**Background**

An automation integrator equips small factories and warehouses with pallet transport, and builds its own trucks. Pallets now wait at the line ends for a forklift driver. The integrator needs a driverless forklift truck that fetches them, stacks them and shares the aisles with people. The stations are closed frames that stand on the floor.

**Goals**

- Lift 1,300 kg, centred 600 mm from the fork face, through 2,500 mm in at most 20 s.
- Travel at 1.8 m/s on level floors and start laden on 2% ramps.
- Turn round with a pallet on the forks within a circle of 3.3 m.
- Take pallets that stand up to 80 mm aside. Set the forks anywhere from 250 to 680 mm over their outsides, with nobody at the truck.
- Move 12 pallets an hour for four hours on a charge. One person changes the battery without a crane.
- Protect people in both directions of travel to ISO 3691-4, and stop on contact. A dead truck can be pushed away.

**Constraints**

- Empty mass up to 3,000 kg. Width up to 1,250 mm, height with the forks down up to 2,200 mm, length with forks up to 3,050 mm.
- Nothing but the forks may reach past the fork face.
- Pallets are 1,200 by 800 mm, entered from the short side through openings 100 mm high. Forks hang to ISO 2328 class 2 (407 mm), so that the customers' spares fit.
- Dry indoor use, 5 to 40 °C.
- 40 trucks a year, at a works cost of €40,000 each. All forms and moulds together may cost €15,000.
- The maker is a steel fabricator with a machine shop. Its largest mill travels 1,000 by 500 mm, and two fitters assemble the trucks.

The designer's answer:

**What the load asks**

The load centre lies 800 mm beyond the load wheels' axle, so the rated load tips with 1,300 × 0.8 = 1,040 kg·m. At the mast's mounting face the lever is 895 mm: 12.75 kN × 0.895 = 11.4 kN·m.

**Standing up without legs**

1. **Counterweight, not straddle legs.** Legs need no ballast, but the closed stations leave them no room. The load wheels stay behind the forks, and the bumpers end 15 mm short of the fork face.

2. **Steel plate as ballast.** Six slabs of 670 × 204 × 150 mm, a block behind the drive wheel, two nose weights and a nose beam weigh about 1,115 kg. They give 1,010 kg·m about the load axle, and the 285 kg battery adds 110. Drive and chassis add the margin. In concrete the same mass takes 0.46 m³, about all the room under the hood. Cut plate also needs no casting pattern. Ballast far from the load axle keeps the truck light.

3. **Three wheels, one steered and driven.** With the drive wheel at 90° the truck turns about the middle of its load axle. The pallet's corner then sweeps √(1,400² + 400²) = 1,456 mm. A linked pair of wheels that steers to 60° would move the pivot 598 mm aside and need 3.4 m.

**Lifting 2,500 mm from a low mast**

4. **Two-stage mast.** A single stage would stand over 2,700 mm high. Here two cylinders push the inner mast up 1,250 mm, and two leaf chains double that at the carriage. Closed, the mast is 1,705 mm high.

5. **Cylinders.** They carry load and carriage twice over, and the inner mast once: 2 × 1,490 kg + 135 kg, or 30.6 kN, with the moving masses estimated. Two 40 mm bores give 35 kN at 140 bar. At 70 mm/s they take 10.6 l/min, which suits a 4 cm³ pump on a 3 kW motor.

6. **Rollers.** The carriage's rollers are 268 mm apart. With the load centred each bears 10.1 kN·m / 0.268 m / 2 = 19 kN, and at full side shift about 27 kN, against a static rating of 100 kN.

7. **Side shift and fork setting.** The fork frame hangs by two hooks and slides ±100 mm on bronze strips. The strips bear about 14 kN down and two horizontal forces of 31 kN. The 45/20 cylinder pulls 17.8 kN at 140 bar, enough up to a friction of 0.23. Two smaller cylinders set the forks from 220 to 760 mm.

**Driving and steering one wheel**

8. **Traction.** The motor gives 8.3 N·m at 3,000 rpm. Through 67/18 × 41/7 = 21.8:1 the 250 mm wheel gets 170 N·m after losses, at 1.8 m/s. A 2% ramp with 2% rolling resistance asks 3,900 kg × 9.81 × 0.04 × 0.125 m = 191 N·m, for which the peak is 450.

9. **Steering.** Empty, the wheel carries about 1,455 kg. Turning it on the spot takes some 0.7 × 14.3 kN × 0.082 m / 4 = 205 N·m. The 75 N·m gearmotor gives 480 through 135:20 teeth. A 210 × 380 mm crossed roller bearing carries the whole drive unit, and the range is ±140°.

10. **A bolted drive plate.** The bearing needs a flat seat, but the welded chassis is too large for the mill. The 661 × 444 × 30 mm plate fits it, so the bearing seat and the pilots of steering motor and encoder are cut in one set-up. Nothing is welded to the plate. It lies on four lugs with peelable shims.

**Taking the mast's moment forward**

11. **Rear bulkhead.** The mast hangs on eight M16 screws in two rows 535 mm apart, so the rated load pulls the upper row with 21 kN. The 20 mm bulkhead passes this to inner plates and side walls. A hollow section of 80 × 200 × 8 mm joins them on each side, which keeps the floor plate from being twisted.

**Stopping among people**

12. **Brakes in the load wheels.** The drive wheel keeps only about 450 kg under load (estimate), so its brake can't do the work. Two brakes of 150 N·m on 115 mm radius give 2,600 N, about 0.7 m/s² laden.

13. **Two scanners and a foam bumper.** One scanner looks out through the hood, leaning 8° down. The other hangs through the floor and looks between the mast's uprights and under the load, 75 mm above the ground. The bumper bears on a sensing tube. All of them open one two-channel safety relay.

**Energy, leads and hoses**

14. **Lead battery, 24 V 270 Ah.** It costs less than lithium, and its mass serves as ballast. It lies across the truck on six rollers and is pulled out sideways by hand.

15. **Routing.** Power units stand on a plate over the near ballast, control units on a shelf under the console lid. The traction motor's leads rise along the steering axis and twist when the wheel steers. Hoses and leads for the carriage run over one pulley beside the chains.

**Making 40 a year**

- Chassis and mast: laser-, plasma- or flame-cut plate and sawn section, welded. The battery rails are also bent.
- Hubs, shafts and gears: turned, milled and hobbed. The gear case is milled from continuously cast iron, which saves a pattern.
- Hood, console cover, recess tray and light band: vacuum formed over plugs, so walls need draft and one thickness.
- Bumpers: foam poured into two-part moulds.
- Vents, lamp pods and control box: nylon powder printing, without tools.
- Bought: motors, bearings, bevel set, mast rollers, forks, hydraulics, battery, controls and scanners.

**Assembly and service**

1. Weld and paint the chassis, fit drive plate and load wheels.
2. Fit the slewing bearing, the steering gear, the traction motor, the gearbox and the wheel, then the steering motor and its angle encoder.
3. Add pump, scanners, valves, ballast and electrics.
4. Build the mast apart, bolt it on, then fit beacons, bumpers and hood.
5. Roll in the battery, fit side panels and lid.
6. For a battery change, pull the battery's plug, open the lid, take off the near side panel, and unscrew one bar and, only once the change trolley stands ready, the stop. A keyed switch releases all brakes for pushing; with a flat battery it needs 24 V from outside, at the battery connector.

**Check against the brief**

- 1,300 kg at 600 mm: balanced by calculation; tilt test to come.
- 2,500 mm in 20 s: met by calculation, 18 s.
- 1.8 m/s: met by the gearing. 2% ramp: torque is enough; grip to be tested.
- Turning circle of 3.3 m: met, 2.91 m, or 2.97 m with the pallet shifted fully aside.
- Side shift of 80 mm and fork setting from 250 to 680 mm: met, ±100 mm and 220 to 760 mm.
- 12 pallets an hour: met for the pump, 216 s of lifting an hour (6%) on a 15% rating. Four hours: to be tested; the battery holds 24 V × 270 Ah = 6.5 kWh. Pace and charge both hang on the length of the routes, which the buyer has yet to tell.
- Battery change and pushing: to be tested.
- ISO 3691-4: to be validated. Contact stop: missed at the fork end, where only the scanner protects; the bumper covers front and sides. Before release each fork tip needs a switch that opens the safety relay. A plain one isn't enough: from 0.3 m/s all three brakes slow the empty truck at about 2.1 m/s², but take 50 ms to close, so it runs on for 0.3 × 0.05 + 0.3² / (2 × 2.1) = 0.036 m. How a tip only 12 mm thick can give way that far, and how the switch's two channels reach the relay, has to be worked out, and so has a contact stop for the laden truck, whose pallet reaches 50 mm past the tips. The model doesn't have these switches or this contact stop yet.
- Size: met, 1,124 wide, 1,961 high, 2,741 long, against 1,250, 2,200 and 3,050 mm.
- Mass: 2,300 kg was the first estimate; the pieces add up to about 2,600 kg, still under 3,000. To be weighed.
- Fork face clear: met, by 15 mm.
- Pallet openings: met; lowered forks lie between 20 and 60 mm, and the openings are 100 mm high. ISO 2328 class 2: met, 407 mm.
- Temperature range: to be tested.
- Works cost and tooling: not costed. Cut-plate ballast, the lead battery, formed covers and printed small parts serve them. Before release, parts lists with prices have to be set against the €40,000 and the €15,000.

Weak spots that stay open:

- At full lift the laden truck starts to tip at about 0.8 m/s² (estimate), less than the 0.9 that its brakes (0.7) and a rolling resistance of 2% (0.2) give together. But with the forks over 500 mm the safety relay allows only 0.3 m/s, so braking lasts 0.3 / 0.9 = 0.33 s. The excess lifts the drive wheel by at most ½ × 0.1 × 0.33² = 5 mm; to fall over, the truck would have to lift it by 0.8 / 9.81 of the 1,035 mm wheelbase, or 84 mm. Tilt and brake tests at full lift have to confirm this. If they don't, the nose beam must become heavier.
- The front scanner doesn't see the ground close to the bumper, so the truck starts and turns at 0.3 m/s. The validation to ISO 3691-4 has to show that this speed and the bumper protect someone lying there; otherwise that ground needs a sensor of its own.
- The lightly loaded drive wheel limits the truck to gentle ramps. If the grip test fails on 2%, the wheel needs more ballast or a tyre with more grip.

design.py (build123d, millimetres) builds the pieces and their assembly, and ends with product, the parts list, where each made piece names the folder of its shop programs. Its other words: bodies: what moves as one, the first standing still; joins: how the copies of a body hold; joints: a tree, each at 0 in the pose drawn; stops: copies that meet at the end of a range; couples: gears, screws, belts and cables; rolls: how it runs on the floor; cables: drawn only; order: each copy with the way it comes from, and how far; show: about six seconds of the product at work; along: threaded on before the wire is fixed; carries: the load of its use; yearly: how many are made in a year; spec: the ratings, loads, sizes and flows of such a product; drives: what moves each axis; tools: tool points with their payload. Part 1 of 6:

FILE: design.py
"""Driverless counterbalanced stacker: 1,300 kg at 600 mm, lift 2,500 mm.

It is laid out in the truck's own frame: x from the hood's front to the fork tips, y across, z up from the floor.
HEADING turns that into the shop's frame, in which the forks point along +y.
"""

import math
from functools import cache

from build123d import *


HEADING = 90

# ---------------------------------------------------------------- sizes: covers
SKIRT_Z, HALF, LEAN = 200, 455, 2.6  # the covers' lower edge, their half width there, and how far they lean in
HOOD_END, HOOD_T, CORNER = 695, 4, 55
BROW_Z, BROW_R, ROOF = 892, 175, 3.4  # where front and roof would meet, the radius between them, the roof's slope
LIP, LIP_Z, LIP_HALF, LIP_RAMP = 18, 226, 385, 35  # the bulge along the foot of the front
BAND_T, BAND_L, BAND_W, BAND_R, BAND_TILT, BAND_FOOT = 3, 860, 184, 57, 42, 130
LAMPS, LAMP_WINDOW, LAMP_R = (-235, 0, 235), (200, 90), 12  # openings under the band
POD_FLOOR, POD_T, POD_RIM, POD_BOSS, POD_WINDOW = 138, 3, 11, 6, (143, 56)
LAMP_BOARD, LAMP_PITCH, BOARD_T = (170, 44), 156, 1.6
WINDOW_Z, WINDOW, WINDOW_CLEAR, WINDOW_R, WINDOW_PITCH = 432, (200, 132), (168, 100), 8, (182, 116)
BEZEL_T = 8
VENT_X, VENT_Z, VENT_T = 322, 562, 5
VENT_HOLES = [(56, 0, 76), (0, -25, 64), (0, 25, 64)]  # behind the grille
VENT_R, VENT_TIP, VENT_TIP_R, VENT_SCREWS = 70, 100, 26, (-59, 114)
VENT_SLOTS, VENT_PITCH, VENT_SLOT_W = ((-33, 36), (-39, 80), (-42, 96), (-39, 80), (-33, 36)), 22, 11
DOME_X, DOME_D, PANEL_HOLE = 362, 72, 22.5
HOOD_BRACKETS, BRACKET_LEG, BRACKET_T, BRACKET_L, BRACKET_HOLE = (560, 735), 50, 8, 60, 30
RIB_X, RIB_LEG, RIB_T, RIB_L = (305, 640), 30, 3, 700  # under the roof
PANEL_X, PANEL_TOP, PANEL_T, PANEL_FLANGE = 698, 815, 2, 32
PANEL_REAR, PANEL_KNEE, PANEL_TOE, PANEL_KNEE_R = 1168, (1256, 62), (1308, 26), 70
PANEL_NOTCH_UP, PANEL_NOTCH = 44, (6, 48)  # in the front edge
PANEL_HOOKS, PANEL_HOOK, PANEL_HOOK_T, PANEL_HOOK_L, PANEL_SCREW_Y = (800, 950), 20, 3, 40, 407
PANEL_EAR, PANEL_EAR_END = (130, 20, 10), 12  # it brings the rear screw to where a key fits under the open lid
LID_AT, LID_OPEN, LID_SHUT = (1145, 0, 850), 16, 17.5  # hinge line; angle in use; angle down to the side panels
LID_WIDE, LID_NOTCH = 49, (460, 23, 8)  # how much further it opens for service; the room for the hinges in its back
LID_L, LID_HALF, LID_LEAN, LID_T, LID_EDGE, LID_R = 447, 430, 8, 4, -23, 58
LID_TOP, LID_CROWN, LID_HEEL, LID_REAR = 76, (-200, 72), (14, 54), 24
CONSOLE_T, CONSOLE_FOOT, CONSOLE_HALF = 2, -68, 378
RECESS_AT, RECESS, RECESS_DEEP, TRAY_T, TRAY_SPAN = (130, -4), (452, 100), 62, 3, ((-116, 382), (-66, 58))
KEYS_AT, KEYS, KEYS_SPAN, KEYS_T = (-244, -4), (214, 100), ((-380, -118), (-64, 56)), 2
TRAY_SCREWS = [(373, 36), (373, -10), (-107, 40), (-107, -48)]
KEYS_SCREWS = [(-126, 0), (-368, 38), (-368, -10)]
RIM_SCREWS = [(y, z) for y in (361, -357) for z in (42, 2)]  # the small ones, at the outer edges of recess and button panel
BUTTON_HOLE, KEY_SWITCH_AT, SOCKET_AT, PORT_AT = 16.2, (-200, 11), (262, -2), (62, -6)
BUTTONS = {"Start button": (-232, 11), "Halt button": (-263, 11), "Mode button": (-294, 11), "Reset button": (-207, -26), "Lamp button": (-235, -26), "Release button": (-263, -26)}
PILOTS, PILOT_HOLE = [(-338, z) for z in (32, 14, -4, -22)], 8.2
LID_ARM_Y, LID_ARM_Z, LID_ARM_H, LID_ARM_L = 398, -18, 15, 400
LID_BAR_X, LID_BAR, LID_SCREW_Y = -65, (830, 40, 12), 409
HINGE_Y, HINGE_W, HINGE_PITCH, HINGE_DROP = (-190, 0, 190), 50, 30, 65
PENDANT, PENDANT_SPLIT, PENDANT_T, PENDANT_AT, PENDANT_TURN = (248, 122, 84), 28, 3, (392, -228), 14
KEYPAD, PENDANT_PITCH, PENDANT_LIP, GLAND_WALL = (222, 98, 1), (226, 100), (1.5, 7), (118.5, 123.5)
BUMPER_Z, BUMPER_Y, BUMPER_NOSE, BUMPER_CORNER, BUMPER_SEAM, BUMPER_END = 42, 560, -126, (-92, 145), 130, 1450
BUMPER_ROUND, BUMPER_END_R, BUMPER_RELIEF = (74, 60), 96, (1372, 490)  # top and bottom radius; room for a fork that is both spread and shifted
SHUT_OFF = 4  # the lean of the hidden edges along which the halves of the moulds meet
SEAM_WELT = (16, 2)  # width and height of the band at each end of the front bumper
STITCH, STITCH_STEP, STITCHES = (5, 8), 18, 10  # width and gap of the stitches before it, and the angle from one to the next
TUBE_Z, TUBE_D, TUBE_END, TUBE_OUT, TUBE_LEAD_Z = 148, 20, 1366, 860, 170  # the sensing tube, and where its leads pass the side walls
HOLLOW_Z, HOLLOW_DEEP, HOLLOW_R = (62, 188), 16, 66  # the foam stands on the tube and on two soft lips
BACKING_T, BACKING_Z, BACKING_TOP, BACKING_SCREW_Z = 2, 50, 235, 220
FRONT_SCREWS, SIDE_SCREWS = (-330, -110, 110, 330), (190, 500, 810, 1195)

# ---------------------------------------------------------------- sizes: chassis
FLOOR_Z, FLOOR_T, FRONT_X, FRONT_HALF, WALL_Y, WALL_T, WALL_TOP = 45, 20, 20, 385, 435, 8, 240
BAY_HALF, BAY_END, INNER_T = 210, 445, 12
DECK_Z, DECK_T, DECK_HOLE, RING_RECESS, PILOT_PLAY = 356, 30, 312, 5, 0.06
DECK_X, DECK_BOLT_X, DECK_BOLT_Y, DECK_LUG, DECK_SHIM = (26, 687), (73, 387), 185, (60, 50, 30), 2
MID_X, MID_T, REAR_X, REAR_T, REAR_HALF = 697, 12, 1150, 20, 418
SHELF_Z, SHELF_T, SHELF_HALF = 740, 5, 384
CHEEK_Y, CHEEK_T, CHEEK_X, CHEEK_KNEE, WALL_END, WALL_TAIL = 321, 10, (1036, 1110), 380, 1325, 20  # the front edge at its foot and at its top
BOX_X, BOX, BOX_T, BOX_R = 1094, (80, 200), 8, 16  # the hollow section between cheek and side wall
CREST_X, CREST_Z, CREST_R, WING_Z = (1034, 1080, 1185), 340, 20, (330, 400)  # the side wall rises to the rear bulkhead, which widens to meet it
KEEL_X, KEEL_Y, KEEL_T = (455, 683), (-196, 56), 200
NOSE_Y, NOSE_WEIGHT, NOSE_ROD = 152, (82, 124), 445
BEAM_X, BEAM_Y, BEAM_T = (32, 100, 140), (120, 214), 150  # across the nose weights, and bowed round the motor
GROMMET, SMALL_GROMMET, LEAD_GROMMET, CHEEK_HOSE_X = (40, 32), (20, 15), (14, 6), 1103  # hole and bore
BATTERY, BATTERY_X, BATTERY_Z, BATTERY_EAR, BATTERY_EAR_X = (290, 790, 450), 876, 248, (50, 24), 110
RAIL_GAP, RAIL_Z, RAIL_T, FLARE_L, FLARE_ANGLE = 296, (180, 290), 8, 48, 12  # the flares take a battery that stands 13 aside
BED_D, BED_BORE, BED_HEX, BED_PITCH, BED_ROLLERS, BED_SLOT = 50, 17, 14, 140, 6, 16.5
LOCK_BAR, LOCK_PITCH, LOCK_LUG, OUT_STOP_Y = (286, 25, 25), 246, (40, 40, 20), 50  # the out-stop holds the battery after 335
SLAB_X, SLAB_Y, SLAB_T, SLABS, SLAB_R, ROD_X = (24, 694), (224, 428), 150, 3, 46, (200, 590)
AXLE_X, AXLE_D, LOAD_D, LOAD_HUB, LOAD_W, LOAD_Y = 1265, 40, 230, 170, 100, 383
HUB_POCKET, HUB_WEB, HUB_BOLTS, HUB_BRAKE = (96, 155), 20, 63, (100, 152)  # room for the load wheel's brake
KEEPER, KEEPER_PITCH, KEEPER_Z, AXLE_GROOVE = (76, 26, 4), 46, 86, 32
BALL_6208, TAPER, LAY_TAPER = (40, 80, 18), (40, 80, 19.75), (30, 55, 17)  # the taper bearings are 30208 and 32006
RING_GRIP, TAPER_GRIP = 0.012, 0.05  # interference on the diameter: ball bearings and the pinion's cones; the wheel's cones and crown wheel
CUP_PLAY = 0.02  # the cups stand still under their load; they slide out of their H7 seats, so that the shims can be changed
TYRE_GRIP = 0.08  # a press-on band is sold 0.4 smaller than its hub, and drawn as stretched on it
SCANNER_X, SCANNER_PITCH, SCANNER, SCANNER_EAR = 1094, 130, (100, 102, 152), 5  # the rear scanner
SCAN_Z, SCAN_UP, SCAN_SLOT, SCANNER_LUG = 75, 32, (260, 30), (32, 20, 10)  # its plane, over the floor and over its lowest face
EYE_AT, EYE_TILT, EYE, EYE_BODY = (54, 10), 8, (80, 80, 86), 46  # the front scanner over the drive plate; its plane is 200 high at 1,670 before the bumper
EYE_SCREWS, EYE_SOCKETS = [(y, z) for y in (-30, 30) for z in (10, 36)], [(-10, 23), (10, 23)]  # in its back
CRADLE_X, CRADLE_SCREW_X, CRADLE_W, CRADLE_H, CRADLE_T, CRADLE_WINDOW = 15, 40, 176, 105, 3, (42, 22)
VALVE_AT, VALVE, VALVE_PITCH = (20, 350), (260, 100, 80), 230
TRAY_X, TRAY_Y, TRAY_TOP, TRAY_LIP, SHEET_T = (165, 640), (-412, -240), 785, 625, 5  # the electrical plate
FAN_AT, FAN, FAN_PITCH = (330, 572), (92, 25), 82.5
# Units on the electrical plate (x, z) and on the shelf (x, y): centre, then length, width and height.
PLATE_UNITS = {"Traction inverter": ((275, 700), (170, 140, 70)), "Steering drive": ((445, 735), (90, 70, 40)), "Main contactor": ((460, 590), (56, 60, 64)),
               "Pump contactor": ((580, 590), (56, 60, 64)), "Main fuse": ((470, 660), (80, 28, 32)), "Negative bar": ((584, 715), (60, 55, 26)),
               "Steering fuse": ((345, 598), (60, 24, 28)), "Control fuse": ((345, 560), (60, 24, 28)), "Second contactor": ((584, 654), (56, 60, 64)), "Key relay": ((255, 590), (36, 36, 30))}
SHELF_UNITS = {"Navigation computer": ((793, -272), (190, 66, 122)), "Safety relay": ((874, -320), (90, 80, 96)), "Vehicle controller": ((1010, -292), (140, 150, 70)),
               "Converter": ((900, 80), (110, 120, 45)), "Radio": ((1010, 290), (110, 80, 36)), "Horn": ((850, 290), (76, 76, 44)), "Tow switch": ((929, 295), (90, 66, 68))}
UNIT_EAR, UNIT_FOOT, TERMINAL = 9, 5, (13, 8)
# Terminal studs on the plate's units, from each unit's centre (the second number points down), and sockets on the inner ends of the shelf's units.
STUDS = {"Traction inverter": [(-62, -48), (-32, -48), (-2, -48), (62, 0), (62, 48), (-62, 0), (-32, 0), (-32, 48), (30, -48), (30, 0), (0, 48)],
         "Steering drive": [*[(u, v) for v in (18, -18) for u in (-28, 0, 28)], (14, 0)], "Key relay": [(9, 9), (9, -9), (-9, -9), (-9, 9)],
         **{f"{name} contactor": [(-14, -8), (14, -8), (0, 18)] for name in ("Main", "Second", "Pump")}, "Main fuse": [(-26, 0), (26, 0)], "Negative bar": [(-16, -14), (-16, 14), (16, -14), (16, 14)],
         "Steering fuse": [(-18, 0), (18, 0)], "Control fuse": [(-18, 0), (18, 0)]}
SOCKETS = {"Navigation computer": [(u, z) for z in (30, 60, 90) for u in (-15, 15)], "Safety relay": [(u, z) for z in (20, 41, 62, 83) for u in (-28, -13, 13, 28)],
           "Vehicle controller": [(u, z) for z in (20, 50) for u in (-60, -40, -20, 20, 40, 60)], "Converter": [(u, 22) for u in (-45, -25, 25, 45)], "Radio": [(-25, 18), (25, 18)], "Horn": [(22, 22)],
           "Tow switch": [(u, z) for z in (26, 42, 58) for u in (-20, 20)]}
STOP_PLUGS = {"supply": (-50, -40), "loop": (-25.5, -40), "inputs": (16, -40), "diverter": (-54, 40), "contactor": (-30, 40), "valves": (14, 40), "brakes": (52, 40)}
STOP_BOARD_AT, STOP_BOARD, STOP_PITCH, STANDOFF, HEADER_H = (930, -80), (150, 100), (138, 88), 10, 12
PLUG_AT, PLUG, PLUG_LAP, PLUG_POLES = (-378, 600), (108, 70, 33), 33, 35  # the battery connector, which a hand reaches from beside the mast
LEAD_Z, NOTCH_DEEP, NOTCH_H = (430, 757), 72, (48, 24)  # its leads pass the rear bulkhead in two notches, the truck's own above the shelf
SWITCH_AT, SWITCH = (TUBE_OUT, -330), (50, 50, 36)  # the bumper's switching unit, on the floor plate

# ---------------------------------------------------------------- sizes: drive unit, about the steering axis
STEER_X, STEER_RANGE, WHEEL_D, WHEEL_HUB, WHEEL_W = 230, 140, 250, 190, 82
STEER_M, STEER_TEETH, PINION_TEETH, ENCODER_TEETH, ENCODER_ANGLE = 3, 135, 20, 15, -32
DRIVE_M, MOTOR_TEETH, LAY_TEETH, BACKLASH = 2, 18, 67, 0.06
BEVEL_M, BEVEL_TEETH, BEVEL_ANGLE, BEVEL_ADDENDUM, BEVEL_SHIFT, BEVEL_TOE = 3, (7, 41), 25, 0.85, 0.45, 0.66  # the last is the teeth's inner end, as a share of the cone
GEAR_Z, GEAR_W, LAND_R, LAND_H, SPIGOT_H, MOTOR_PILOT = 295, 24, 139, 2, 6, 60
RING, RING_TRACK, RING_HOLES, RING_INNER, RING_OUTER = (210, 380, 40), 297, 16, 120, 175
CASE_Y, CASE_TOP, CASE_R, CASE_BORE, CASE_HALF, CASE_BOLTS = (52, 118), 255, 85, 132, 100, 76
LAY_SEATS, LAY_NECK, LAY_COLLAR, OIL_WAY = (195, 244), 48, 37, (48, 12)  # the oil way's distance from the pinion, and its bore
PAN_R, PAN_FRONT, PAN_CORNER, PAN_FLOORS, PAN_POCKETS = 104, -55, 30, (10, 6), (72, 26)
CASE_SCREWS = [(x, y) for x in (-86, 86) for y in (68, 102)]
PAN_SCREWS = [(s * x, y) for s in (-1, 1) for x, y in ((62, 150), (82, 15), (72, -35))]
PAN_DOWELS = [(-34, -38), (34, -38)]
DOWEL_SLOT = (10, 8.03, 12)  # length, width, depth: in the steering gear the second dowel only sets the angle
STAGE_Z, STAGE_W, MOTOR_BOLTS, MOTOR_H, BRAKE_H, BRAKE_BOLTS = 266, 24, 92, 249, 48.4, 56
SEAT_Y, CUP_Y, CROWN_Y, CUP_SHIM, CUP_SHOULDER = (-72, -8), (8, 100), 58, 0.5, 70
SEAT_TAPER, PULLER_HOLES = 0.1, [(0, -50), (0, 50)]  # the drive hub is drawn on a taper of 1:10, as in DIN 1448
O_RING, O_RING_CHAMFER, DRAIN_AT = 2, 2.8, (0, 57)
LEVEL_AT, BREATHER_AT, PLUG_THREAD = (-12, 276), (12, 285), 14  # in the pan's front; the spur gears dip 5 into the oil
POST, POST_AT, POST_SINK = (40, 42), (STEER_X, 272), 14  # the gear pan meets it 4 degrees past either end of the range
KEYWAYS, HUB_KEYWAY = [(-40, 37, 10, 56), (79, 40, 12, 32)], 3.3  # DIN 6885: middle, shaft, width, length; depth in the hub
GEARMOTOR_PILOT, GEARMOTOR_BOLTS, ENCODER_PILOT, ENCODER_BOLTS = 70, 54, 54, 37
PUMP_AT, PUMP_PLATE, PUMP_MOUNTS, PUMP_BOLTS, PUMP_PITCH, PUMP_HOLE, MOUNT_H = (605, 135), (164, 8), 130, 62, 60, 116, 20
PUMP_L, SUCTION_X, RETURN_AT = 102, 440, (488, 88)

# ---------------------------------------------------------------- sizes: mast and carriage
MAST_X, INNER_X, OUTER_Y, INNER_Y, CHANNEL = 1270, 1274, 320, 272, (120, 46, 14)
OUTER_FLANGE = 42  # the outer uprights' flanges are shorter, so that the inner mast can lean under a shifted load
MAST_FOOT, OUTER_TOP, INNER_TOP, STROKE = 45, 1665, 1675, 1250
MAST_ROLLER_Z, ROLLER_Z, STOP_Z = (93, 375), (109, 377), 55  # as far apart as the stroke allows
ROLLER_D, ROLLER_W, STUB_D, STUB_COLLAR, SIDE_ROLLER, SIDE_PLAY = 91.6, 30, 50, 2, (26, 20), 0.2
STUB_SPIGOT, SPIGOT_L, SPIGOT_BEVEL = 45, 12, 9
TIE_Z, TIE, TIE_BOLTS = (145, 680), (100, 40), (-260, -150, 150, 260)
HEAD_Z, HEAD_T, HEAD_X, HEAD_HALF = 1426, 40, 1126, 257
TOP_T, TOP_HALF = 30, 378
TOP_W, TOP_LEDGE_HALF = 150, 240
BOW_Z, BOW_T, BOW_DEEP, BOW_BEVEL = 90, 150, 46, 8
BOW_END = 12  # narrower than the flange that it is welded to, so that the carriage's rollers pass it
RAM_AT, RAM_D, RAM_BORE, RAM_ROD, RAM_Z = (1255, 356), 56, 40, 30, (295, 1660)
FOOT_T, FOOT_W, STEADY, STEADY_Z, STEADY_PITCH, STEADY_PLAY = 25, 80, (150, 25), 1642, 107, 5
SHEAVE_Z, CHAIN_X, CHAIN_Y, HOSE_X, HOSE_Y, SHEAVE_R = 1600, 1247, 170, 1273, (-50, -32, -14, 4), 55
CHAIN_D, HOSE_D, PIN_D, HANGER_W, HANGER_T, SHEAVE_W, HOSE_SHEAVE_W = 12, 13, 25, 50, 12, 30, 76
PLATE_Y, PLATE_X, PLATE_Z, CARRIER_T, COVER_T, ARM_T = 385, (1180, 1330), (1625, 1780), 6, 2, 4
PLATE_SCREWS = [(RAM_AT[0] + s * STEADY_PITCH / 2, z) for z in (STEADY_Z, 1762) for s in (-1, 1)]
ARM_X, ARM_Z, ARM_SCREWS = (1015, 1176), (1728, 1740, 1796), [(1032, 1749), (1153, 1762)]
BEACON_X, BEACON_BOLTS, BEACON_INLET, SEAT_R, SEAT_W, AERIAL_AT = 932, 61, (35, 0), 70, 36, (1067, 10)
CROSSBAR, CLEAT, CLEAT_Y, CLEAT_Z = (500, 20), (36, 56, 3), 238, (1446, 1476)
GAUGE_AT, GAUGE_SCREWS, WIRE_AT = (1128, 250, 1382), [(1158, 208), (1180, 270)], (1194, 219)
WIRE_HOLE, WIRE_STUD = 12, (5, 10)  # the gauge's wire rises through the head tie to the top tie
LIMIT_AT, LOOM_AT, SLACK_AT, SLACK_R = (40, (1384, 1408)), (1192, 297), (280, 1512), 36  # the far beacon's lead has a spare loop
FLAG, FLAG_Z = (8, 66, 60), 146  # it meets the limit switch 60 before the end of the stroke
CARRIAGE_Y, CARRIAGE_T, CARRIAGE_FRONT, WAIST_X, WAIST_R = 204, 20, 1241, 1320, 30
BAR_X, BAR, UPPER_BAR_H, BAR_Z, LUG_Z, LUG_T = 1369, (640, 65, 25), 100, (140, 354), 160, 25
GUSSET, GUSSET_TOE, GUSSET_Z = (53, 80, 12), 12, 404
STRIP, STRIP_HOLES, STRIP_SINK, BAR_STOP_Y = (260, 20, 6), (-110, -10, 90), 1.5, 46  # bronze wear strips, and the screws that keep the hooks on the bar
FRAME_Z, FRAME_H, FRAME_HALF, FRAME_T, FRAME_WINDOW, FRAME_WINDOW_R = 96, 407, 362, 25, (644, 196), 10
RIB_W, RIB_H, RIB_ANGLE = 16, 13, 20  # the frame's height and edges are those of ISO 2328 class 2A
HOOK, HOOK_L, HOOK_LIP, HOOK_ROOT_R, HOOK_PLAY, HOOK_GAP, FRAME_HOOK_Y = 50, 60, 26, 3, 1, 1.5, 190
LOWER_HOOK, LOWER_LIP, FORK_HOOK = 40, 16, (35, 25)
FORK, FORK_Z, FORK_TOP, FORK_TAPER, FORK_TIP, FORK_HEEL = (1150, 100, 40), 20, 535, 500, 12, 20
FORK_Y, FORK_SPAN, SHIFT, FORK_EYE, FORK_SINK = 230, (60, 330), 100, 25, 27
JACK_Z, JACK_Y, JACK_EYE, JACK_DEAD = (229, 273, 325), 342, 25, 107  # two fork cylinders and the side shift's
CLEVIS, CLEVIS_SLOT, CLEVIS_NOSE, SHIFT_PIN_D, SHIFT_EYE = (50, 82), (27, 42), 20, 20, 40
FORK_BORE, SHIFT_BORE, JACK_WALL, SHIFT_PORTS = 32, 45, 5, 55  # the last is how far its ports are turned down
PORT_BLOCK, PORT_Y = (24, 40, 20), 21  # on a fork cylinder's head; its outlets lie so far from the middle
LOOP_X, LOOP_Y, LOOP_R = (1349, 1360), 125, 28  # the loops of hose that take up the side shift
DIVERTER_Z, DIVERTER, DIVERTER_PITCH = 186, (120, 60, 66), 100  # the lower hooks pass under it
SENSOR_Z, SENSOR_D, SENSOR_ENDS, SENSOR_BRACKET = 64, 18, (-34, 16), (36, 84, 5)  # the pallet sensor looks between the forks at the middle block

PITCH = {3: 0.5, 4: 0.7, 5: 0.8, 6: 1, 8: 1.25, 10: 1.5, 12: 1.75, 16: 2, 20: 2.5}
CLEAR = {3: 3.4, 4: 4.5, 5: 5.5, 6: 6.6, 8: 9, 10: 11, 12: 13.5, 16: 17.5, 20: 22}

UP, DOWN, FORE, AFT, FAR, NEAR = (0, 0, 1), (0, 0, -1), (-1, 0, 0), (1, 0, 0), (0, 1, 0), (0, -1, 0)
SIDES, CUT = (-1, 1), Mode.SUBTRACT
ON, UNDER = (Align.CENTER, Align.CENTER, Align.MIN), (Align.CENTER, Align.CENTER, Align.MAX)

# ---------------------------------------------------------------- sizes that follow
FLOOR_TOP, DECK_TOP, SHELF_TOP = FLOOR_Z + FLOOR_T, DECK_Z + DECK_T, SHELF_Z + SHELF_T
BALLAST_TOP, ROD_Y, EAR_Z = FLOOR_TOP + SLABS * SLAB_T, sum(SLAB_Y) / 2, PANEL_TOP - PANEL_T
LOCK_Y, BED_Z, OUT_STOP_AT = (BATTERY[1] + LOCK_BAR[1]) / 2 + 1, BATTERY_Z - BED_D / 2, (BATTERY_X - BATTERY_EAR_X, OUT_STOP_Y)
BED_Y = [BED_PITCH * (k - (BED_ROLLERS - 1) / 2) for k in range(BED_ROLLERS)]
SCANNER_Z, HOSE_MID, NOSE_TOP = SCAN_Z - SCAN_UP, sum(HOSE_Y) / len(HOSE_Y), DECK_TOP + KEEL_T + BEAM_T
SCANNER_SEATS, LUG_TOP = (DECK_TOP + CRADLE_T, SCANNER_Z + SCANNER[2]), DECK_Z - DECK_SHIM
WALL_OUT, BACKING_X = WALL_Y + WALL_T, FRONT_X - WALL_T - BACKING_T
AXLE_Z, WHEEL_Z, GEAR_TOP = LOAD_D / 2, WHEEL_D / 2, GEAR_Z + GEAR_W + LAND_H
MOTOR_Z = GEAR_TOP + SPIGOT_H
LAY_Y = DRIVE_M * (MOTOR_TEETH + LAY_TEETH) / 2
PINION_X = STEER_X + STEER_M * (STEER_TEETH + PINION_TEETH) / 2
ENCODER_R = STEER_M * (STEER_TEETH + ENCODER_TEETH) / 2
ENCODER_AT = (STEER_X + ENCODER_R * math.cos(math.radians(ENCODER_ANGLE)), ENCODER_R * math.sin(math.radians(ENCODER_ANGLE)))
MAST_FRONT, INNER_FRONT, INNER_HALF = MAST_X - CHANNEL[0] / 2, INNER_X - CHANNEL[0] / 2, INNER_Y - CHANNEL[1]
FRAME_X, SHIFT_ROD_Y = BAR_X + BAR[2] + STRIP[2], FRAME_HALF - CLEVIS[1] + CLEVIS_NOSE
FORK_X, JACK_X, SHIFT_LUG_Y = FRAME_X + FRAME_T, FRAME_X - JACK_EYE / 2, SHIFT_ROD_Y - JACK_DEAD - 3 * SHIFT
SHIFT_X, BAR_TOP = FRAME_X - (CLEVIS[0] + HOOK_PLAY) / 2, BAR_Z[1] + UPPER_BAR_H
PORT_Z, LEAF_SCREWS = RAM_Z[0] + 14, [y + s * HINGE_PITCH / 2 for y in HINGE_Y for s in SIDES]
PANEL_SCREW_X = (MID_X + MID_T / 2 + 1, REAR_X - PANEL_EAR[0] + PANEL_EAR_END)


# ---------------------------------------------------------------- helpers
def sin(angle):
    return math.sin(math.radians(angle))


def cos(angle):
    return math.cos(math.radians(angle))


def tan(angle):
    return math.tan(math.radians(angle))


def side_y(z):
    return HALF - (z - SKIRT_Z) * tan(LEAN)


def front_x(z):
    return (z - SKIRT_Z) * tan(LEAN)


def roof_z(x):
    return BROW_Z + (x - front_x(BROW_Z)) * tan(ROOF)


def ring_of(radius, count, start=0, centre=(0, 0)):
    return [(centre[0] + radius * cos(start + 360 * k / count), centre[1] + radius * sin(start + 360 * k / count)) for k in range(count)]


def corners(length, width, centre=(0, 0)):
    return [(centre[0] + a * length / 2, centre[1] + b * width / 2) for a in SIDES for b in SIDES]


def mirrored(half):
    """An outline that is symmetric about its second axis, from its right half."""
    return [*half, *[(-u, v) for u, v in reversed(half)]]


def nearest(sketch, *points):
    return [min(sketch.vertices(), key=lambda v: math.hypot(v.X - x, v.Y - y)) for x, y in points]


def aim(point, way=UP, x=None):
    """A place whose z points the given way."""
    return Plane(point, x_dir=x or (FAR if abs(way[0]) > 0.9 else AFT), z_dir=way).location


def outline(points, mode=Mode.ADD):
    turn = sum(a[0] * b[1] - b[0] * a[1] for a, b in zip(points, [*points[1:], points[0]]))
    Polygon(*(points if turn > 0 else points[::-1]), align=None, mode=mode)


def holes(points, d):
    with Locations(*points):
        Circle(d / 2, mode=CUT)


def opening(centre, length, width, r, mode=CUT):
    with Locations(centre):
        RectangleRounded(length, width, r, mode=mode)


def block(xs, ys, zs, mode=Mode.ADD):
    with Locations((sum(xs) / 2, sum(ys) / 2, sum(zs) / 2)):
        Box(abs(xs[1] - xs[0]), abs(ys[1] - ys[0]), abs(zs[1] - zs[0]), mode=mode)


def rounds(d, low, high, points=((0, 0),), mode=Mode.ADD):
    with Locations(*[(x, y, low) for x, y in points]):
        Cylinder(d / 2, high - low, align=ON, mode=mode)


def pegs(d, length, places, mode=Mode.ADD):
    with Locations(*places):
        Cylinder(d / 2, length, align=ON, mode=mode)


def tapped(d, depth, places):
    """Blind threads below the places, with the tap drill's run-out."""
    with Locations(*places):
        Cylinder(d / 2, depth, align=UNDER, mode=CUT)
        Cylinder(round(d - PITCH[d] + 0.01, 1) / 2, depth + 3 * PITCH[d], align=UNDER, mode=CUT)


def broken(profile):
    """Points (r, z), in which a third number chamfers that corner."""
    points = []
    for before, point, after in zip([profile[-1], *profile], profile, [*profile[1:], profile[0]]):
        for other in (before, after) if len(point) > 2 else ():
            share = point[2] / math.dist(point[:2], other[:2])
            points.append((point[0] + (other[0] - point[0]) * share, point[1] + (other[1] - point[1]) * share))
        points += [point] * (len(point) == 2)
    return points


def turned(profile):
    with BuildPart() as part:
        with BuildSketch(Plane.XZ):
            outline(broken(profile))
        revolve(axis=Axis.Z)
    return part.part


def gear_outline(module, teeth):
    """Involute teeth of 20 degrees, the first on +x."""
    pitch = module * teeth / 2
    base, tip, root = pitch * cos(20), pitch + module, pitch - 1.25 * module
    start = max(base, pitch - 0.85 * module)

    def half(r):
        a = math.acos(base / r)
        return math.degrees((math.pi / 2 - BACKLASH) / teeth + tan(20) - math.radians(20) - math.tan(a) + a)

    def polar(r, angle):
        return r * cos(angle), r * sin(angle)

    step, middle = 360 / teeth, (start + 2 * pitch + tip) / 4
    foot = min(half(start) + math.degrees(0.3 * module / root), 0.46 * step)
    with BuildSketch() as wheel:
        with BuildLine():
            edges = []
            for a in (k * step for k in range(teeth)):
                for s in SIDES:
                    edges.append(Edge.make_three_point_arc(*[polar(r, a + s * half(r)) for r in (start, middle, tip)]))
                    edges.append(Edge.make_three_point_arc(polar(start, a + s * half(start)), polar(0.35 * start + 0.65 * root, a + s * (0.7 * half(start) + 0.3 * foot)), polar(root, a + s * foot)))
                edges.append(Edge.make_three_point_arc(*[polar(tip, a + s * half(tip)) for s in (-1, 0, 1)]))
                edges.append(Edge.make_three_point_arc(*[polar(root, a + b) for b in (foot, step / 2, step - foot)]))
            add(edges)
        make_face()
    return wheel.sketch


def angle_section(leg, wall, length):
    with BuildPart() as bar:
        with BuildSketch(Plane.XY.offset(-length / 2)):
            outline([(0, 0), (leg, 0), (leg, wall), (wall, wall), (wall, leg), (0, leg)])
        extrude(amount=length)
    return bar.part


def unit_screws(centre, size, across):
    """The two screws of a boxed unit, on its first axis or its second."""
    reach = size[0] / 2 + UNIT_EAR
    return [(centre[0], centre[1] + s * reach) if across else (centre[0] + s * reach, centre[1]) for s in SIDES]


def bracket_place(side, z):
    """A hood bracket's corner, against the hood's side and the middle bulkhead."""
    inward = (0, -side * cos(LEAN), -sin(LEAN))
    return Plane((MID_X, side * (side_y(z) - HOOD_T / cos(LEAN)), z), x_dir=inward, z_dir=Vector(inward).cross(Vector(FORE))).location


BRACKET_SCREWS = [tuple((bracket_place(s, z) * Pos(BRACKET_HOLE, 0, 0)).position)[1:] for s in SIDES for z in HOOD_BRACKETS]
DECK_HOSES = [(SUCTION_X + 5, PUMP_AT[1]), RETURN_AT]
PLUG_SCREWS = [(PLUG_AT[0] + s * 14, PLUG_AT[1] + 62) for s in SIDES]
SCANNER_SCREWS = [[(x, s * SCANNER_PITCH / 2) for s in SIDES] for x in (CRADLE_SCREW_X, SCANNER_X + 36)]
DECK_BOLTS = [(x, s * DECK_BOLT_Y) for x in DECK_BOLT_X for s in SIDES]
HUB_SCREWS, HUB_LEADS = ring_of(HUB_BOLTS, 6, 0, (AXLE_X, AXLE_Z)), [(x, AXLE_Z + HUB_BOLTS) for x in (AXLE_X, BOX_X)]
RELEASE_HOLES = ring_of(HUB_BOLTS, 3, 30)  # three M6 screws through them draw a load wheel's brake open


# ---------------------------------------------------------------- chassis: one weldment
def make_floor_plate():
    rear, notch = REAR_X + REAR_T, AXLE_X - LOAD_D / 2 - 8
    half = [(BAY_HALF, BAY_END), (BAY_HALF, FRONT_X), (FRONT_HALF, FRONT_X), (WALL_Y, FRONT_X + WALL_Y - FRONT_HALF), (WALL_Y, notch), (CHEEK_Y + CHEEK_T, notch), (CHEEK_Y + CHEEK_T, rear)]
    with BuildPart() as plate:
        with BuildSketch() as plan:
            outline([(x, y) for y, x in mirrored(half)])
            fillet(nearest(plan, (BAY_END, BAY_HALF), (BAY_END, -BAY_HALF)), 60)
            holes([(x, s * ROD_Y) for x in ROD_X for s in SIDES], 20)
            opening((SCANNER_X, 0), SCANNER[0] + 6, SCANNER[1] + 6, 12)
            holes(unit_screws(SWITCH_AT, SWITCH, False), 5)
        extrude(amount=FLOOR_T)
    return plate.part


def make_front_wall():
    with BuildPart() as wall:
        with BuildSketch():
            outline(mirrored([(FRONT_HALF, FLOOR_Z), (FRONT_HALF, WALL_TOP)]))
            holes([(y, BACKING_SCREW_Z) for y in FRONT_SCREWS], 6)
        extrude(amount=WALL_T)
    return wall.part


def make_side_wall():
    """It takes the mast's moment from the rear bulkhead and the cheek box, and leads it forward to the ballast."""
    front, crest = FRONT_X + WALL_Y - FRONT_HALF, [(WALL_END - 95, WALL_TOP), (CREST_X[2], CREST_Z), (CREST_X[1], CREST_Z), (CREST_X[0], WALL_TOP)]
    with BuildPart() as wall:
        with BuildSketch() as side:
            outline([(front, FLOOR_Z), (WALL_END + WALL_TAIL, FLOOR_Z), (WALL_END + WALL_TAIL, SKIRT_Z - 20), *crest, (front, WALL_TOP)])
            fillet(nearest(side, *crest), CREST_R)
            holes([(AXLE_X, AXLE_Z)], AXLE_D + 0.25)
            holes([(AXLE_X + s * KEEPER_PITCH / 2, KEEPER_Z) for s in SIDES], 8)
            holes([(x, BACKING_SCREW_Z) for x in SIDE_SCREWS], 6)
            holes(HUB_SCREWS, CLEAR[8])
            holes([(AXLE_X + x, AXLE_Z + z) for x, z in RELEASE_HOLES], CLEAR[6])
            holes([(TUBE_OUT, TUBE_LEAD_Z), *HUB_LEADS], LEAD_GROMMET[0])
        extrude(amount=WALL_T)
    return wall.part


def make_inner_wall():
    with BuildPart() as wall:
        with BuildSketch():
            outline([(FRONT_X, FLOOR_TOP), (MID_X, FLOOR_TOP), (MID_X, LUG_TOP), (FRONT_X, LUG_TOP)])
            holes([POST_AT], 12)  # used on the near side
        extrude(amount=INNER_T)
    return wall.part


def make_deck_lug():
    with BuildPart() as lug:
        Box(*DECK_LUG, align=UNDER)
        rounds(20, -DECK_LUG[2], 0, mode=CUT)
    return lug.part


def make_keel():
    """With the slabs, the nose weights and the nose beam it keeps 450 kg on the drive wheel under the rated load."""
    with BuildPart() as keel:
        with BuildSketch() as plan:
            outline([(KEEL_X[0], KEEL_Y[0]), (KEEL_X[1], KEEL_Y[0]), (KEEL_X[1], KEEL_Y[1]), (KEEL_X[0], KEEL_Y[1])])
            fillet(plan.vertices(), 20)
        extrude(amount=KEEL_T)
    return keel.part


def make_nose_weight():
    with BuildPart() as weight:
        with BuildSketch():
            RectangleRounded(*NOSE_WEIGHT, 20)
            holes([(0, DECK_BOLT_Y - NOSE_Y)], CLEAR[20])
        extrude(amount=KEEL_T)
    return weight.part


def make_nose_beam():
    (front, waist, rear), (bay, half) = BEAM_X, BEAM_Y
    with BuildPart() as beam:
        with BuildSketch() as plan:
            outline([(x, y) for y, x in mirrored([(bay - 30, waist), (bay, rear), (half, rear), (half, front)])])
            fillet(plan.vertices(), 20)
            holes(DECK_BOLTS[:2], CLEAR[20])
        extrude(amount=BEAM_T)
    return beam.part


def make_cheek():
    """It carries the axle's inner end, and braces the rear bulkhead against the mast's moment."""
    with BuildPart() as cheek:
        with BuildSketch():
            outline([(CHEEK_X[0], FLOOR_TOP), (WALL_END, FLOOR_TOP), (WALL_END, AXLE_Z + 45), (WALL_END - 95, WALL_TOP), (REAR_X, WALL_TOP), (REAR_X, SHELF_Z), (CHEEK_X[1], SHELF_Z), (CHEEK_X[0], CHEEK_KNEE)])
            holes([(CHEEK_HOSE_X, PORT_Z + 2)], GROMMET[0])
            holes(HUB_LEADS[1:], LEAD_GROMMET[0])  # it also vents the cheek box
            holes([(AXLE_X, AXLE_Z)], AXLE_D + 0.25)
        extrude(amount=CHEEK_T)
    return cheek.part


def make_cheek_box():
    """It joins cheek and side wall, so that the mast's moment does not twist the floor between them."""
    with BuildPart() as box:
        with BuildSketch():
            RectangleRounded(*BOX, BOX_R)
            opening((0, 0), BOX[0] - 2 * BOX_T, BOX[1] - 2 * BOX_T, BOX_R - BOX_T)
        extrude(amount=WALL_Y - CHEEK_Y - CHEEK_T)
    return box.part


def make_drive_plate():
    """Nothing is welded to it, so its seat stays as it was cut. It is bolted on four lugs, whose shims are peeled until it lies on all."""
    half = BAY_HALF + INNER_T
    with BuildPart() as plate:
        with BuildSketch():
            outline([(DECK_X[0], -half), (DECK_X[1], -half), (DECK_X[1], half), (DECK_X[0], half)])
            holes(DECK_BOLTS, CLEAR[20])
            holes([(STEER_X, 0)], DECK_HOLE)
            holes(ring_of(RING_OUTER, RING_HOLES, 0, (STEER_X, 0)), 12)
            holes([(PINION_X, 0)], GEARMOTOR_PILOT)
            holes(ring_of(GEARMOTOR_BOLTS, 4, 45, (PINION_X, 0)), 8)
            holes([ENCODER_AT], ENCODER_PILOT)
            holes(ring_of(ENCODER_BOLTS, 3, ENCODER_ANGLE, ENCODER_AT), 5)
            holes([PUMP_AT], PUMP_HOLE)
            holes(corners(PUMP_MOUNTS, PUMP_MOUNTS, PUMP_AT), 8)
            holes(DECK_HOSES, GROMMET[0])
            holes(SCANNER_SCREWS[0], 6)
        extrude(amount=DECK_T)
        rounds(RING[1] + PILOT_PLAY, 0, RING_RECESS, [(STEER_X, 0)], CUT)  # it seats and centres the slewing ring
    return plate.part


def make_middle_bulkhead():
    with BuildPart() as wall:
        with BuildSketch():
            outline(mirrored([(WALL_Y, FLOOR_TOP), (WALL_Y, WALL_TOP + 80), (side_y(EAR_Z) - 8, EAR_Z), (SHELF_HALF + 1, EAR_Z), (SHELF_HALF + 1, SHELF_Z)]))
            opening((0, 160), 340, 110, 25)  # hoses
            holes(BRACKET_SCREWS, CLEAR[6])
        extrude(amount=MID_T)
        tapped(5, 12, [aim((s * PANEL_SCREW_Y, EAR_Z, PANEL_SCREW_X[0] - MID_X), FAR) for s in SIDES])
    return wall.part


def make_rear_bulkhead():
    with BuildPart() as wall:
        with BuildSketch():
            outline(mirrored([(CHEEK_Y, FLOOR_TOP), (CHEEK_Y, WALL_TOP), (WALL_Y, WALL_TOP), (WALL_Y, WING_Z[0]), (REAR_HALF, WING_Z[1]), (REAR_HALF, EAR_Z)]))
            holes([(s * CHEEK_Y, WALL_TOP) for s in SIDES], 8)  # relief for the cheeks' edges
            opening((0, FLOOR_TOP), SCAN_SLOT[0], 2 * SCAN_SLOT[1], 10)  # the rear scanner's view
            opening((HOSE_MID, 515), 100, 70, 20)  # hoses to the carriage
            for z, high in zip(LEAD_Z, NOTCH_H):
                opening((-REAR_HALF, z), 2 * NOTCH_DEEP, high, 10)
            holes([(s * RAM_AT[1], PORT_Z) for s in SIDES], GROMMET[0])
            holes([(s * LOOM_AT[1], SHELF_TOP + 28) for s in SIDES], GROMMET[0])
            holes([(y, z) for y in TIE_BOLTS for z in TIE_Z], CLEAR[16])
            holes([(y, LID_AT[2] - HINGE_DROP) for y in LEAF_SCREWS], 6)
            holes(PLUG_SCREWS, 5)
            holes([(VALVE_AT[0] + s * VALVE_PITCH / 2, VALVE_AT[1] + 30) for s in SIDES], 8)
        extrude(amount=REAR_T)
    return wall.part


def make_panel_ear():
    with BuildPart() as ear:
        Box(*PANEL_EAR, align=(Align.MAX, Align.CENTER, Align.MAX))
        rounds(5, -PANEL_EAR[2], 0, [(PANEL_SCREW_X[1] - REAR_X, 0)], CUT)
    return ear.part


def make_scanner_lug():
    with BuildPart() as lug:
        Box(*SCANNER_LUG, align=(Align.MAX, Align.CENTER, Align.MAX))
        rounds(6, -SCANNER_LUG[2], 0, [(SCANNER_SCREWS[1][0][0] - REAR_X, 0)], CUT)
    return lug.part


EYE_PLACE = Pos(EYE_AT[0], 0, EYE_AT[1]) * Rot(0, -EYE_TILT, 0)
EYE_BACK, CRADLE_BEND = Plane(EYE_PLACE * aim((EYE[0] / 2, 0, 0), AFT)), 90 + EYE_TILT
CRADLE_RISE = (EYE_BACK.origin.Z - CRADLE_T) / cos(EYE_TILT)  # along its back, from the inner corner to the scanner
CRADLE_KNEE = EYE_BACK.origin.X + CRADLE_RISE * sin(EYE_TILT)


def cradle_cutouts():
    with BuildSketch() as cutouts:
        opening((0, EYE_SOCKETS[0][1]), *CRADLE_WINDOW, 8, Mode.ADD)
        with Locations(*EYE_SCREWS):
            Circle(CLEAR[5] / 2)
    return cutouts.sketch


def make_scanner_cradle():
    """It leans the front scanner out through the window, and with the nose weights shuts the room behind it."""
    t = CRADLE_T
    knee, heel = (CRADLE_KNEE, t), (CRADLE_KNEE + t * tan(CRADLE_BEND / 2), 0)
    tip = (CRADLE_KNEE - CRADLE_H * sin(EYE_TILT), t + CRADLE_H * cos(EYE_TILT))
    with BuildPart() as cradle:
        with BuildSketch(Plane.XZ) as section:
            outline([(CRADLE_X, 0), heel, (tip[0] + t * cos(EYE_TILT), tip[1] + t * sin(EYE_TILT)), tip, knee, (CRADLE_X, t)])
            fillet(nearest(section, knee), t)
            fillet(nearest(section, heel), 2 * t)
        extrude(amount=CRADLE_W / 2, both=True)
        rounds(CLEAR[6], 0, t, SCANNER_SCREWS[0], CUT)
        with BuildSketch(EYE_BACK):
            add(cradle_cutouts())
        extrude(amount=t, mode=CUT)
    return cradle.part


def make_shelf():
    with BuildPart() as shelf:
        with BuildSketch():
            outline([(MID_X, -SHELF_HALF), (REAR_X, -SHELF_HALF), (REAR_X, SHELF_HALF), (MID_X, SHELF_HALF)])
            opening((1088, 0), 100, 280, 20)  # looms to the valves and the rear scanner
            holes([p for centre, size in SHELF_UNITS.values() for p in unit_screws(centre, size, True)], 5)
            holes(corners(*STOP_PITCH, STOP_BOARD_AT), 3)
            holes([OUT_STOP_AT], 13)
        extrude(amount=SHELF_T)
    return shelf.part


FLARE_Y = WALL_Y - FLARE_L * cos(FLARE_ANGLE)  # where the guiding face and its flare would meet


def rail_slots(mode=Mode.ADD):
    """The rollers' hexagon axles drop into them, and the battery keeps them there."""
    with Locations(*[(y, RAIL_Z[1]) for y in BED_Y]):
        RectangleRounded(BED_SLOT, 2 * (RAIL_Z[1] - BED_Z) + BED_HEX, 2, mode=mode)

def make_battery_rail():
    """Its guiding face lies on z = 0, and both ends flare away from the battery."""
    tip, knee = (WALL_Y, FLARE_L * sin(FLARE_ANGLE)), FLARE_Y - RAIL_T * tan(FLARE_ANGLE / 2)
    with BuildPart() as rail:
        with BuildSketch(Plane.XZ.offset(-RAIL_Z[1])) as section:
            outline(mirrored([(FLARE_Y, 0), tip, (tip[0] - RAIL_T * sin(FLARE_ANGLE), tip[1] + RAIL_T * cos(FLARE_ANGLE)), (knee, RAIL_T)]))
            fillet(nearest(section, *[(s * knee, RAIL_T) for s in SIDES]), RAIL_T)
            fillet(nearest(section, *[(s * FLARE_Y, 0) for s in SIDES]), 2 * RAIL_T)
        extrude(amount=RAIL_Z[1] - RAIL_Z[0])
        with BuildSketch():
            rail_slots()
        extrude(amount=RAIL_T, mode=CUT)
    return rail.part


def make_battery_lug():
    with BuildPart() as lug:
        Box(*LOCK_LUG, align=ON)
        rounds(10, 0, LOCK_LUG[2], [(0, LOCK_Y - WALL_Y + LOCK_LUG[1] / 2)], CUT)
    return lug.part


def make_battery_bar():
    with BuildPart() as bar:
        Box(*LOCK_BAR, align=ON)
        rounds(CLEAR[10], 0, LOCK_BAR[2], [(s * LOCK_PITCH / 2, 0) for s in SIDES], CUT)
    return bar.part


def make_ballast_slab():
    half = (SLAB_Y[1] - SLAB_Y[0]) / 2
    with BuildPart() as slab:
        with BuildSketch() as plan:
            outline([(SLAB_X[0], -half), (SLAB_X[1], -half), (SLAB_X[1], half), (SLAB_X[0], half)])
            fillet(nearest(plan, (SLAB_X[0], half), (SLAB_X[0], -half)), SLAB_R)
            chamfer(plan.vertices().group_by(Axis.X)[-1], 16)  # room for the bulkhead's welds
            holes([(x, 0) for x in ROD_X], CLEAR[20])
        extrude(amount=SLAB_T)
    return slab.part


def channel_holes():
    """The electrical plate's holes, as (wall, x, height or y, diameter)."""
    units = [("tall", x, z, 5) for centre, size in PLATE_UNITS.values() for x, z in unit_screws(centre, size, False)]
    fan = [("low", *FAN_AT, FAN[0] - 8), *[("low", x, z, 4) for x, z in corners(FAN_PITCH, FAN_PITCH, FAN_AT)]]
    return [*units, *fan, *[("foot", x, -ROD_Y, CLEAR[20]) for x in ROD_X]]


def make_electrical_plate():
    (out, inner), t = TRAY_Y, SHEET_T
    with BuildPart() as plate:
        with BuildSketch(Plane.YZ.offset(TRAY_X[0])) as section:
            outline([(out - t, TRAY_LIP - BALLAST_TOP), (out - t, 0), (inner + t, 0), (inner + t, TRAY_TOP - BALLAST_TOP), (inner, TRAY_TOP - BALLAST_TOP), (inner, t), (out, t), (out, TRAY_LIP - BALLAST_TOP)])
            fillet(nearest(section, (out, t), (inner, t)), t)
            fillet(nearest(section, (out - t, 0), (inner + t, 0)), 2 * t)
        extrude(amount=TRAY_X[1] - TRAY_X[0])
        for wall, x, v, d in channel_holes():
            pegs(d, t, [Pos(x, v, 0) if wall == "foot" else aim((x, inner if wall == "tall" else out - t, v - BALLAST_TOP), FAR)], CUT)
    return plate.part


def make_pump_plate():
    with BuildPart() as plate:
        with BuildSketch():
            RectangleRounded(PUMP_PLATE[0], PUMP_PLATE[0], 16)
            holes([(0, 0)], 40)
            holes([*corners(PUMP_MOUNTS, PUMP_MOUNTS), *ring_of(PUMP_BOLTS, 4)], CLEAR[8])
            holes(corners(PUMP_PITCH, PUMP_PITCH)[::3], 8)
        extrude(amount=PUMP_PLATE[1])
    return plate.part


POST_PROFILE = [(7, 0, 0.5), (POST[0] / 2, 0, 0.5), (POST[0] / 2, POST[1], 1), (10, POST[1], 0.5), (10, POST[1] - POST_SINK), (7, POST[1] - POST_SINK)]


def make_steering_stop():
    return turned(POST_PROFILE)


def make_stop_board():
    with BuildPart() as board:
        with BuildSketch():
            Rectangle(*STOP_BOARD)
            holes(corners(*STOP_PITCH), 3.2)
        extrude(amount=BOARD_T)
    return board.part


# ---------------------------------------------------------------- load wheels
_seat, _bore, _rim = LOAD_W / 2 - BALL_6208[2], (BALL_6208[1] - RING_GRIP) / 2, (LOAD_HUB + TYRE_GRIP) / 2
LOAD_HUB_PROFILE = [(35, -_seat), (_bore, -_seat), (_bore, -LOAD_W / 2, 1), (_rim, -LOAD_W / 2, 1.5), (_rim, LOAD_W / 2, 1.5), (_bore, LOAD_W / 2, 1), (_bore, _seat), (35, _seat)]
SPACER_PROFILE = [(20.25, -_seat, 0.5), (25, -_seat, 0.5), (25, _seat, 0.5), (20.25, _seat, 0.5)]
AXLE_L, AXLE_GROOVE_Z = WALL_OUT - CHEEK_Y + 11, (WALL_OUT - CHEEK_Y, WALL_OUT - CHEEK_Y + KEEPER[2] + 0.2)
LOAD_AXLE_PROFILE = [(0, 0), (AXLE_D / 2, 0, 1.5), (AXLE_D / 2, AXLE_L, 1), (0, AXLE_L)]


def make_load_hub():
    """Its brake lies in the ring-shaped pocket on its outer side."""
    with BuildPart() as hub:
        add(turned(LOAD_HUB_PROFILE))
        with BuildSketch(Plane.XY.offset(LOAD_W / 2)):
            Circle(HUB_POCKET[1] / 2)
            Circle(HUB_POCKET[0] / 2, mode=CUT)
        extrude(amount=HUB_WEB - LOAD_W, mode=CUT)
        rounds(CLEAR[8], -LOAD_W / 2, 0, ring_of(HUB_BOLTS, 6), CUT)
        rounds(SINK[8][0], -LOAD_W / 2, SINK[8][1] - LOAD_W / 2, ring_of(HUB_BOLTS, 6), CUT)
    return hub.part


def make_wheel_spacer():
    return turned(SPACER_PROFILE)


def make_load_axle():
    with BuildPart() as axle:
        add(turned(LOAD_AXLE_PROFILE))
        rounds(AXLE_D + 2, *AXLE_GROOVE_Z, mode=CUT)
        rounds(AXLE_GROOVE, *AXLE_GROOVE_Z)
    return axle.part


def make_axle_keeper():
    with BuildPart() as keeper:
        with BuildSketch():
            RectangleRounded(KEEPER[0], KEEPER[1] - 0.4, 3)
            holes([(s * KEEPER_PITCH / 2, 0) for s in SIDES], CLEAR[8])
        extrude(amount=KEEPER[2])
    return keeper.part


# ---------------------------------------------------------------- drive unit
_spigot, _cup_end, _cup, _cone, _tyre = CASE_BORE / 2 - 0.05, CUP_Y[1] + TAPER[2] + CUP_SHIM, (TAPER[1] + CUP_PLAY) / 2, (TAPER[0] + TAPER_GRIP) / 2, (WHEEL_HUB + TYRE_GRIP) / 2
LAY_BORE, LAY_RECESS, HUB_END = LAY_TAPER[1] + CUP_PLAY, LAY_SEATS[1] + LAY_TAPER[2] + CUP_SHIM - CASE_TOP, SEAT_Y[0] - 1
_shoulder, _shaft_end, _hub_end = CUP_SHOULDER / 2, *[_cone - SEAT_TAPER * (SEAT_Y[1] - y) / 2 for y in (SEAT_Y[0], HUB_END)]
SNOUT_PROFILE = [(31, -6, 0.5), (50, -6, 1.5), (50, CASE_Y[0] - 8), (CASE_R, CASE_Y[0] - 8, 1), (CASE_R, CASE_Y[0], 0.5), (_spigot, CASE_Y[0]), (_spigot, CASE_Y[0] + 4, 0.5), (_cup, CASE_Y[0] + 4, 1), (_cup, CUP_Y[0] - CUP_SHIM),
                 (_shoulder, CUP_Y[0] - CUP_SHIM), (_shoulder, 2), (31, 2, 0.5)]
COVER_PROFILE = [(0, CASE_Y[1] + 5), (_shoulder, CASE_Y[1] + 5), (_shoulder, _cup_end), (_cup, _cup_end), (_cup, CUP_Y[1], 1), (48, CUP_Y[1], 1), (48, CASE_Y[1] - 4), (_spigot, CASE_Y[1] - 4, 0.5), (_spigot, CASE_Y[1]),
                 (CASE_R, CASE_Y[1], 0.5), (CASE_R, CASE_Y[1] + 10, 1.5), (0, CASE_Y[1] + 10)]
SHAFT_PROFILE = [(0, SEAT_Y[0]), (_shaft_end, SEAT_Y[0], 1), (_cone, SEAT_Y[1]), (_cone, CUP_Y[0] + TAPER[2]), (25, CUP_Y[0] + TAPER[2], 0.5), (25, CROWN_Y, 0.5), (_cone, CROWN_Y), (_cone, 120, 1), (0, 120)]
DRIVE_HUB_PROFILE = [(_hub_end, HUB_END, 1), (32, HUB_END, 1), (32, -WHEEL_W / 2), (_tyre, -WHEEL_W / 2, 1.5), (_tyre, WHEEL_W / 2, 1.5), (85, WHEEL_W / 2, 1), (85, SEAT_Y[1]), (_cone, SEAT_Y[1], 0.5)]
_tip, _pilot, GEAR_H = STEER_M * (STEER_TEETH + 2) / 2, (RING[0] - PILOT_PLAY) / 2, MOTOR_Z - GEAR_Z
STEERING_GEAR_PROFILE = [(MOTOR_PILOT / 2, 0, 1), (_tip, 0), (_tip, GEAR_W), (LAND_R, GEAR_W), (LAND_R, GEAR_W + LAND_H), (_pilot, GEAR_W + LAND_H), (_pilot, GEAR_H, 1), (MOTOR_PILOT / 2, GEAR_H, 1)]
# Gears on keyed shafts: module, teeth, width, bore, key width, keyway's depth in the hub (DIN 6885).
GEARS = {"Motor pinion": (DRIVE_M, MOTOR_TEETH, STAGE_W, 16, 5, 2.3), "Lay gear": (DRIVE_M, LAY_TEETH, STAGE_W, 20, 6, 2.8),
         "Steering pinion": (STEER_M, PINION_TEETH, GEAR_W + 4, 22, 6, 2.8), "Encoder gear": (STEER_M, ENCODER_TEETH, 12, 10, 3, 1.4)}
KEYWAY_R, SHAFT_THREAD, CASE_THREAD, FLANGE_THREAD, SINK = 0.5, 33, 35, 16, {8: (15, 9), 12: (20, 13), 16: (25, 17)}


def keyed_gear(module, teeth, width, bore, key, depth):
    with BuildPart() as gear:
        extrude(gear_outline(module, teeth), amount=width)
        add(turned([(0, 0), (bore / 2 + 0.5, 0), (bore / 2, 0.5), (bore / 2, width - 0.5), (bore / 2 + 0.5, width), (0, width)]), mode=CUT)
        with BuildSketch():
            opening(((bore / 2 + depth) / 2, 0), bore / 2 + depth, key, KEYWAY_R, Mode.ADD)
        extrude(amount=width, mode=CUT)
    return gear.part


def make_motor_pinion():
    return keyed_gear(*GEARS["Motor pinion"])


def make_lay_gear():
    return keyed_gear(*GEARS["Lay gear"])


def make_steering_pinion():
    return keyed_gear(*GEARS["Steering pinion"])


def make_encoder_gear():
    return keyed_gear(*GEARS["Encoder gear"])


def make_steering_gear():
    """The slewing gear, which is also the gearbox's lid and the motor's flange. Its spigot centres it in the slewing ring."""
    top = GEAR_H
    with BuildPart() as gear:
        extrude(gear_outline(STEER_M, STEER_TEETH), amount=GEAR_W)
        rounds(2 * LAND_R, GEAR_W, GEAR_W + LAND_H)
        add(turned([(0, GEAR_W), (_pilot, GEAR_W), (_pilot, top, 1), (0, top)]))
        add(turned([(0, 0), (MOTOR_PILOT / 2 + 1, 0), (MOTOR_PILOT / 2, 1), (MOTOR_PILOT / 2, top - 1), (MOTOR_PILOT / 2 + 1, top), (0, top)]), mode=CUT)
        rounds(CLEAR[12], 0, top, ring_of(RING_INNER, RING_HOLES), CUT)
        rounds(SINK[12][0], 0, SINK[12][1], ring_of(RING_INNER, RING_HOLES), CUT)
        rounds(10, 0, top, PAN_SCREWS, CUT)
        rounds(8, 0, top, ring_of(MOTOR_BOLTS, 4, 45), CUT)
        rounds(8, 0, DOWEL_SLOT[2], PAN_DOWELS[:1], CUT)
        rounds(7.8, 0, DOWEL_SLOT[2] + 1, PAN_DOWELS[:1], CUT)  # room under the reamer
        with BuildSketch(), Locations(PAN_DOWELS[1]):
            SlotOverall(*DOWEL_SLOT[:2])
        extrude(amount=DOWEL_SLOT[2], mode=CUT)
    return gear.part


def case_outline():
    top = CASE_TOP - WHEEL_Z
    with BuildSketch() as side:
        with BuildLine():
            Polyline((CASE_R, 0), (CASE_R, 45), (CASE_HALF, 80), (CASE_HALF, top), (-CASE_HALF, top), (-CASE_HALF, 80), (-CASE_R, 45), (-CASE_R, 0))
            ThreePointArc((-CASE_R, 0), (0, -CASE_R), (CASE_R, 0))
        make_face()
        fillet(nearest(side, (CASE_R, 45), (-CASE_R, 45)), 30)
    return side.sketch


def make_gear_case():
    """About the wheel shaft, z; the pinion shaft comes down along y."""
    half, top = (CASE_Y[1] - CASE_Y[0]) / 2, CASE_TOP - WHEEL_Z
    with BuildPart() as case:
        extrude(case_outline(), amount=half, both=True)
        r, c = CASE_BORE / 2, O_RING_CHAMFER
        add(turned([(0, -half), (r + c, -half), (r, c - half), (r, half - c), (r + c, half), (0, half)]), mode=CUT)
        pegs(LAY_BORE, CASE_TOP - LAY_SEATS[0] + CUP_SHIM, [aim((0, top, 0), NEAR)], CUT)
        pegs(LAY_NECK, top, [aim((0, top, 0), NEAR)], CUT)
        pegs(OIL_WAY[1], top, [aim((OIL_WAY[0], top, 0), NEAR)], CUT)
        tapped(8, FLANGE_THREAD, [aim((x, y, s * half), (0, 0, s)) for s in SIDES for x, y in ring_of(CASE_BOLTS, 6)])
        tapped(16, CASE_THREAD, [aim((x, top, y - LAY_Y), FAR) for x, y in CASE_SCREWS])
    return case.part
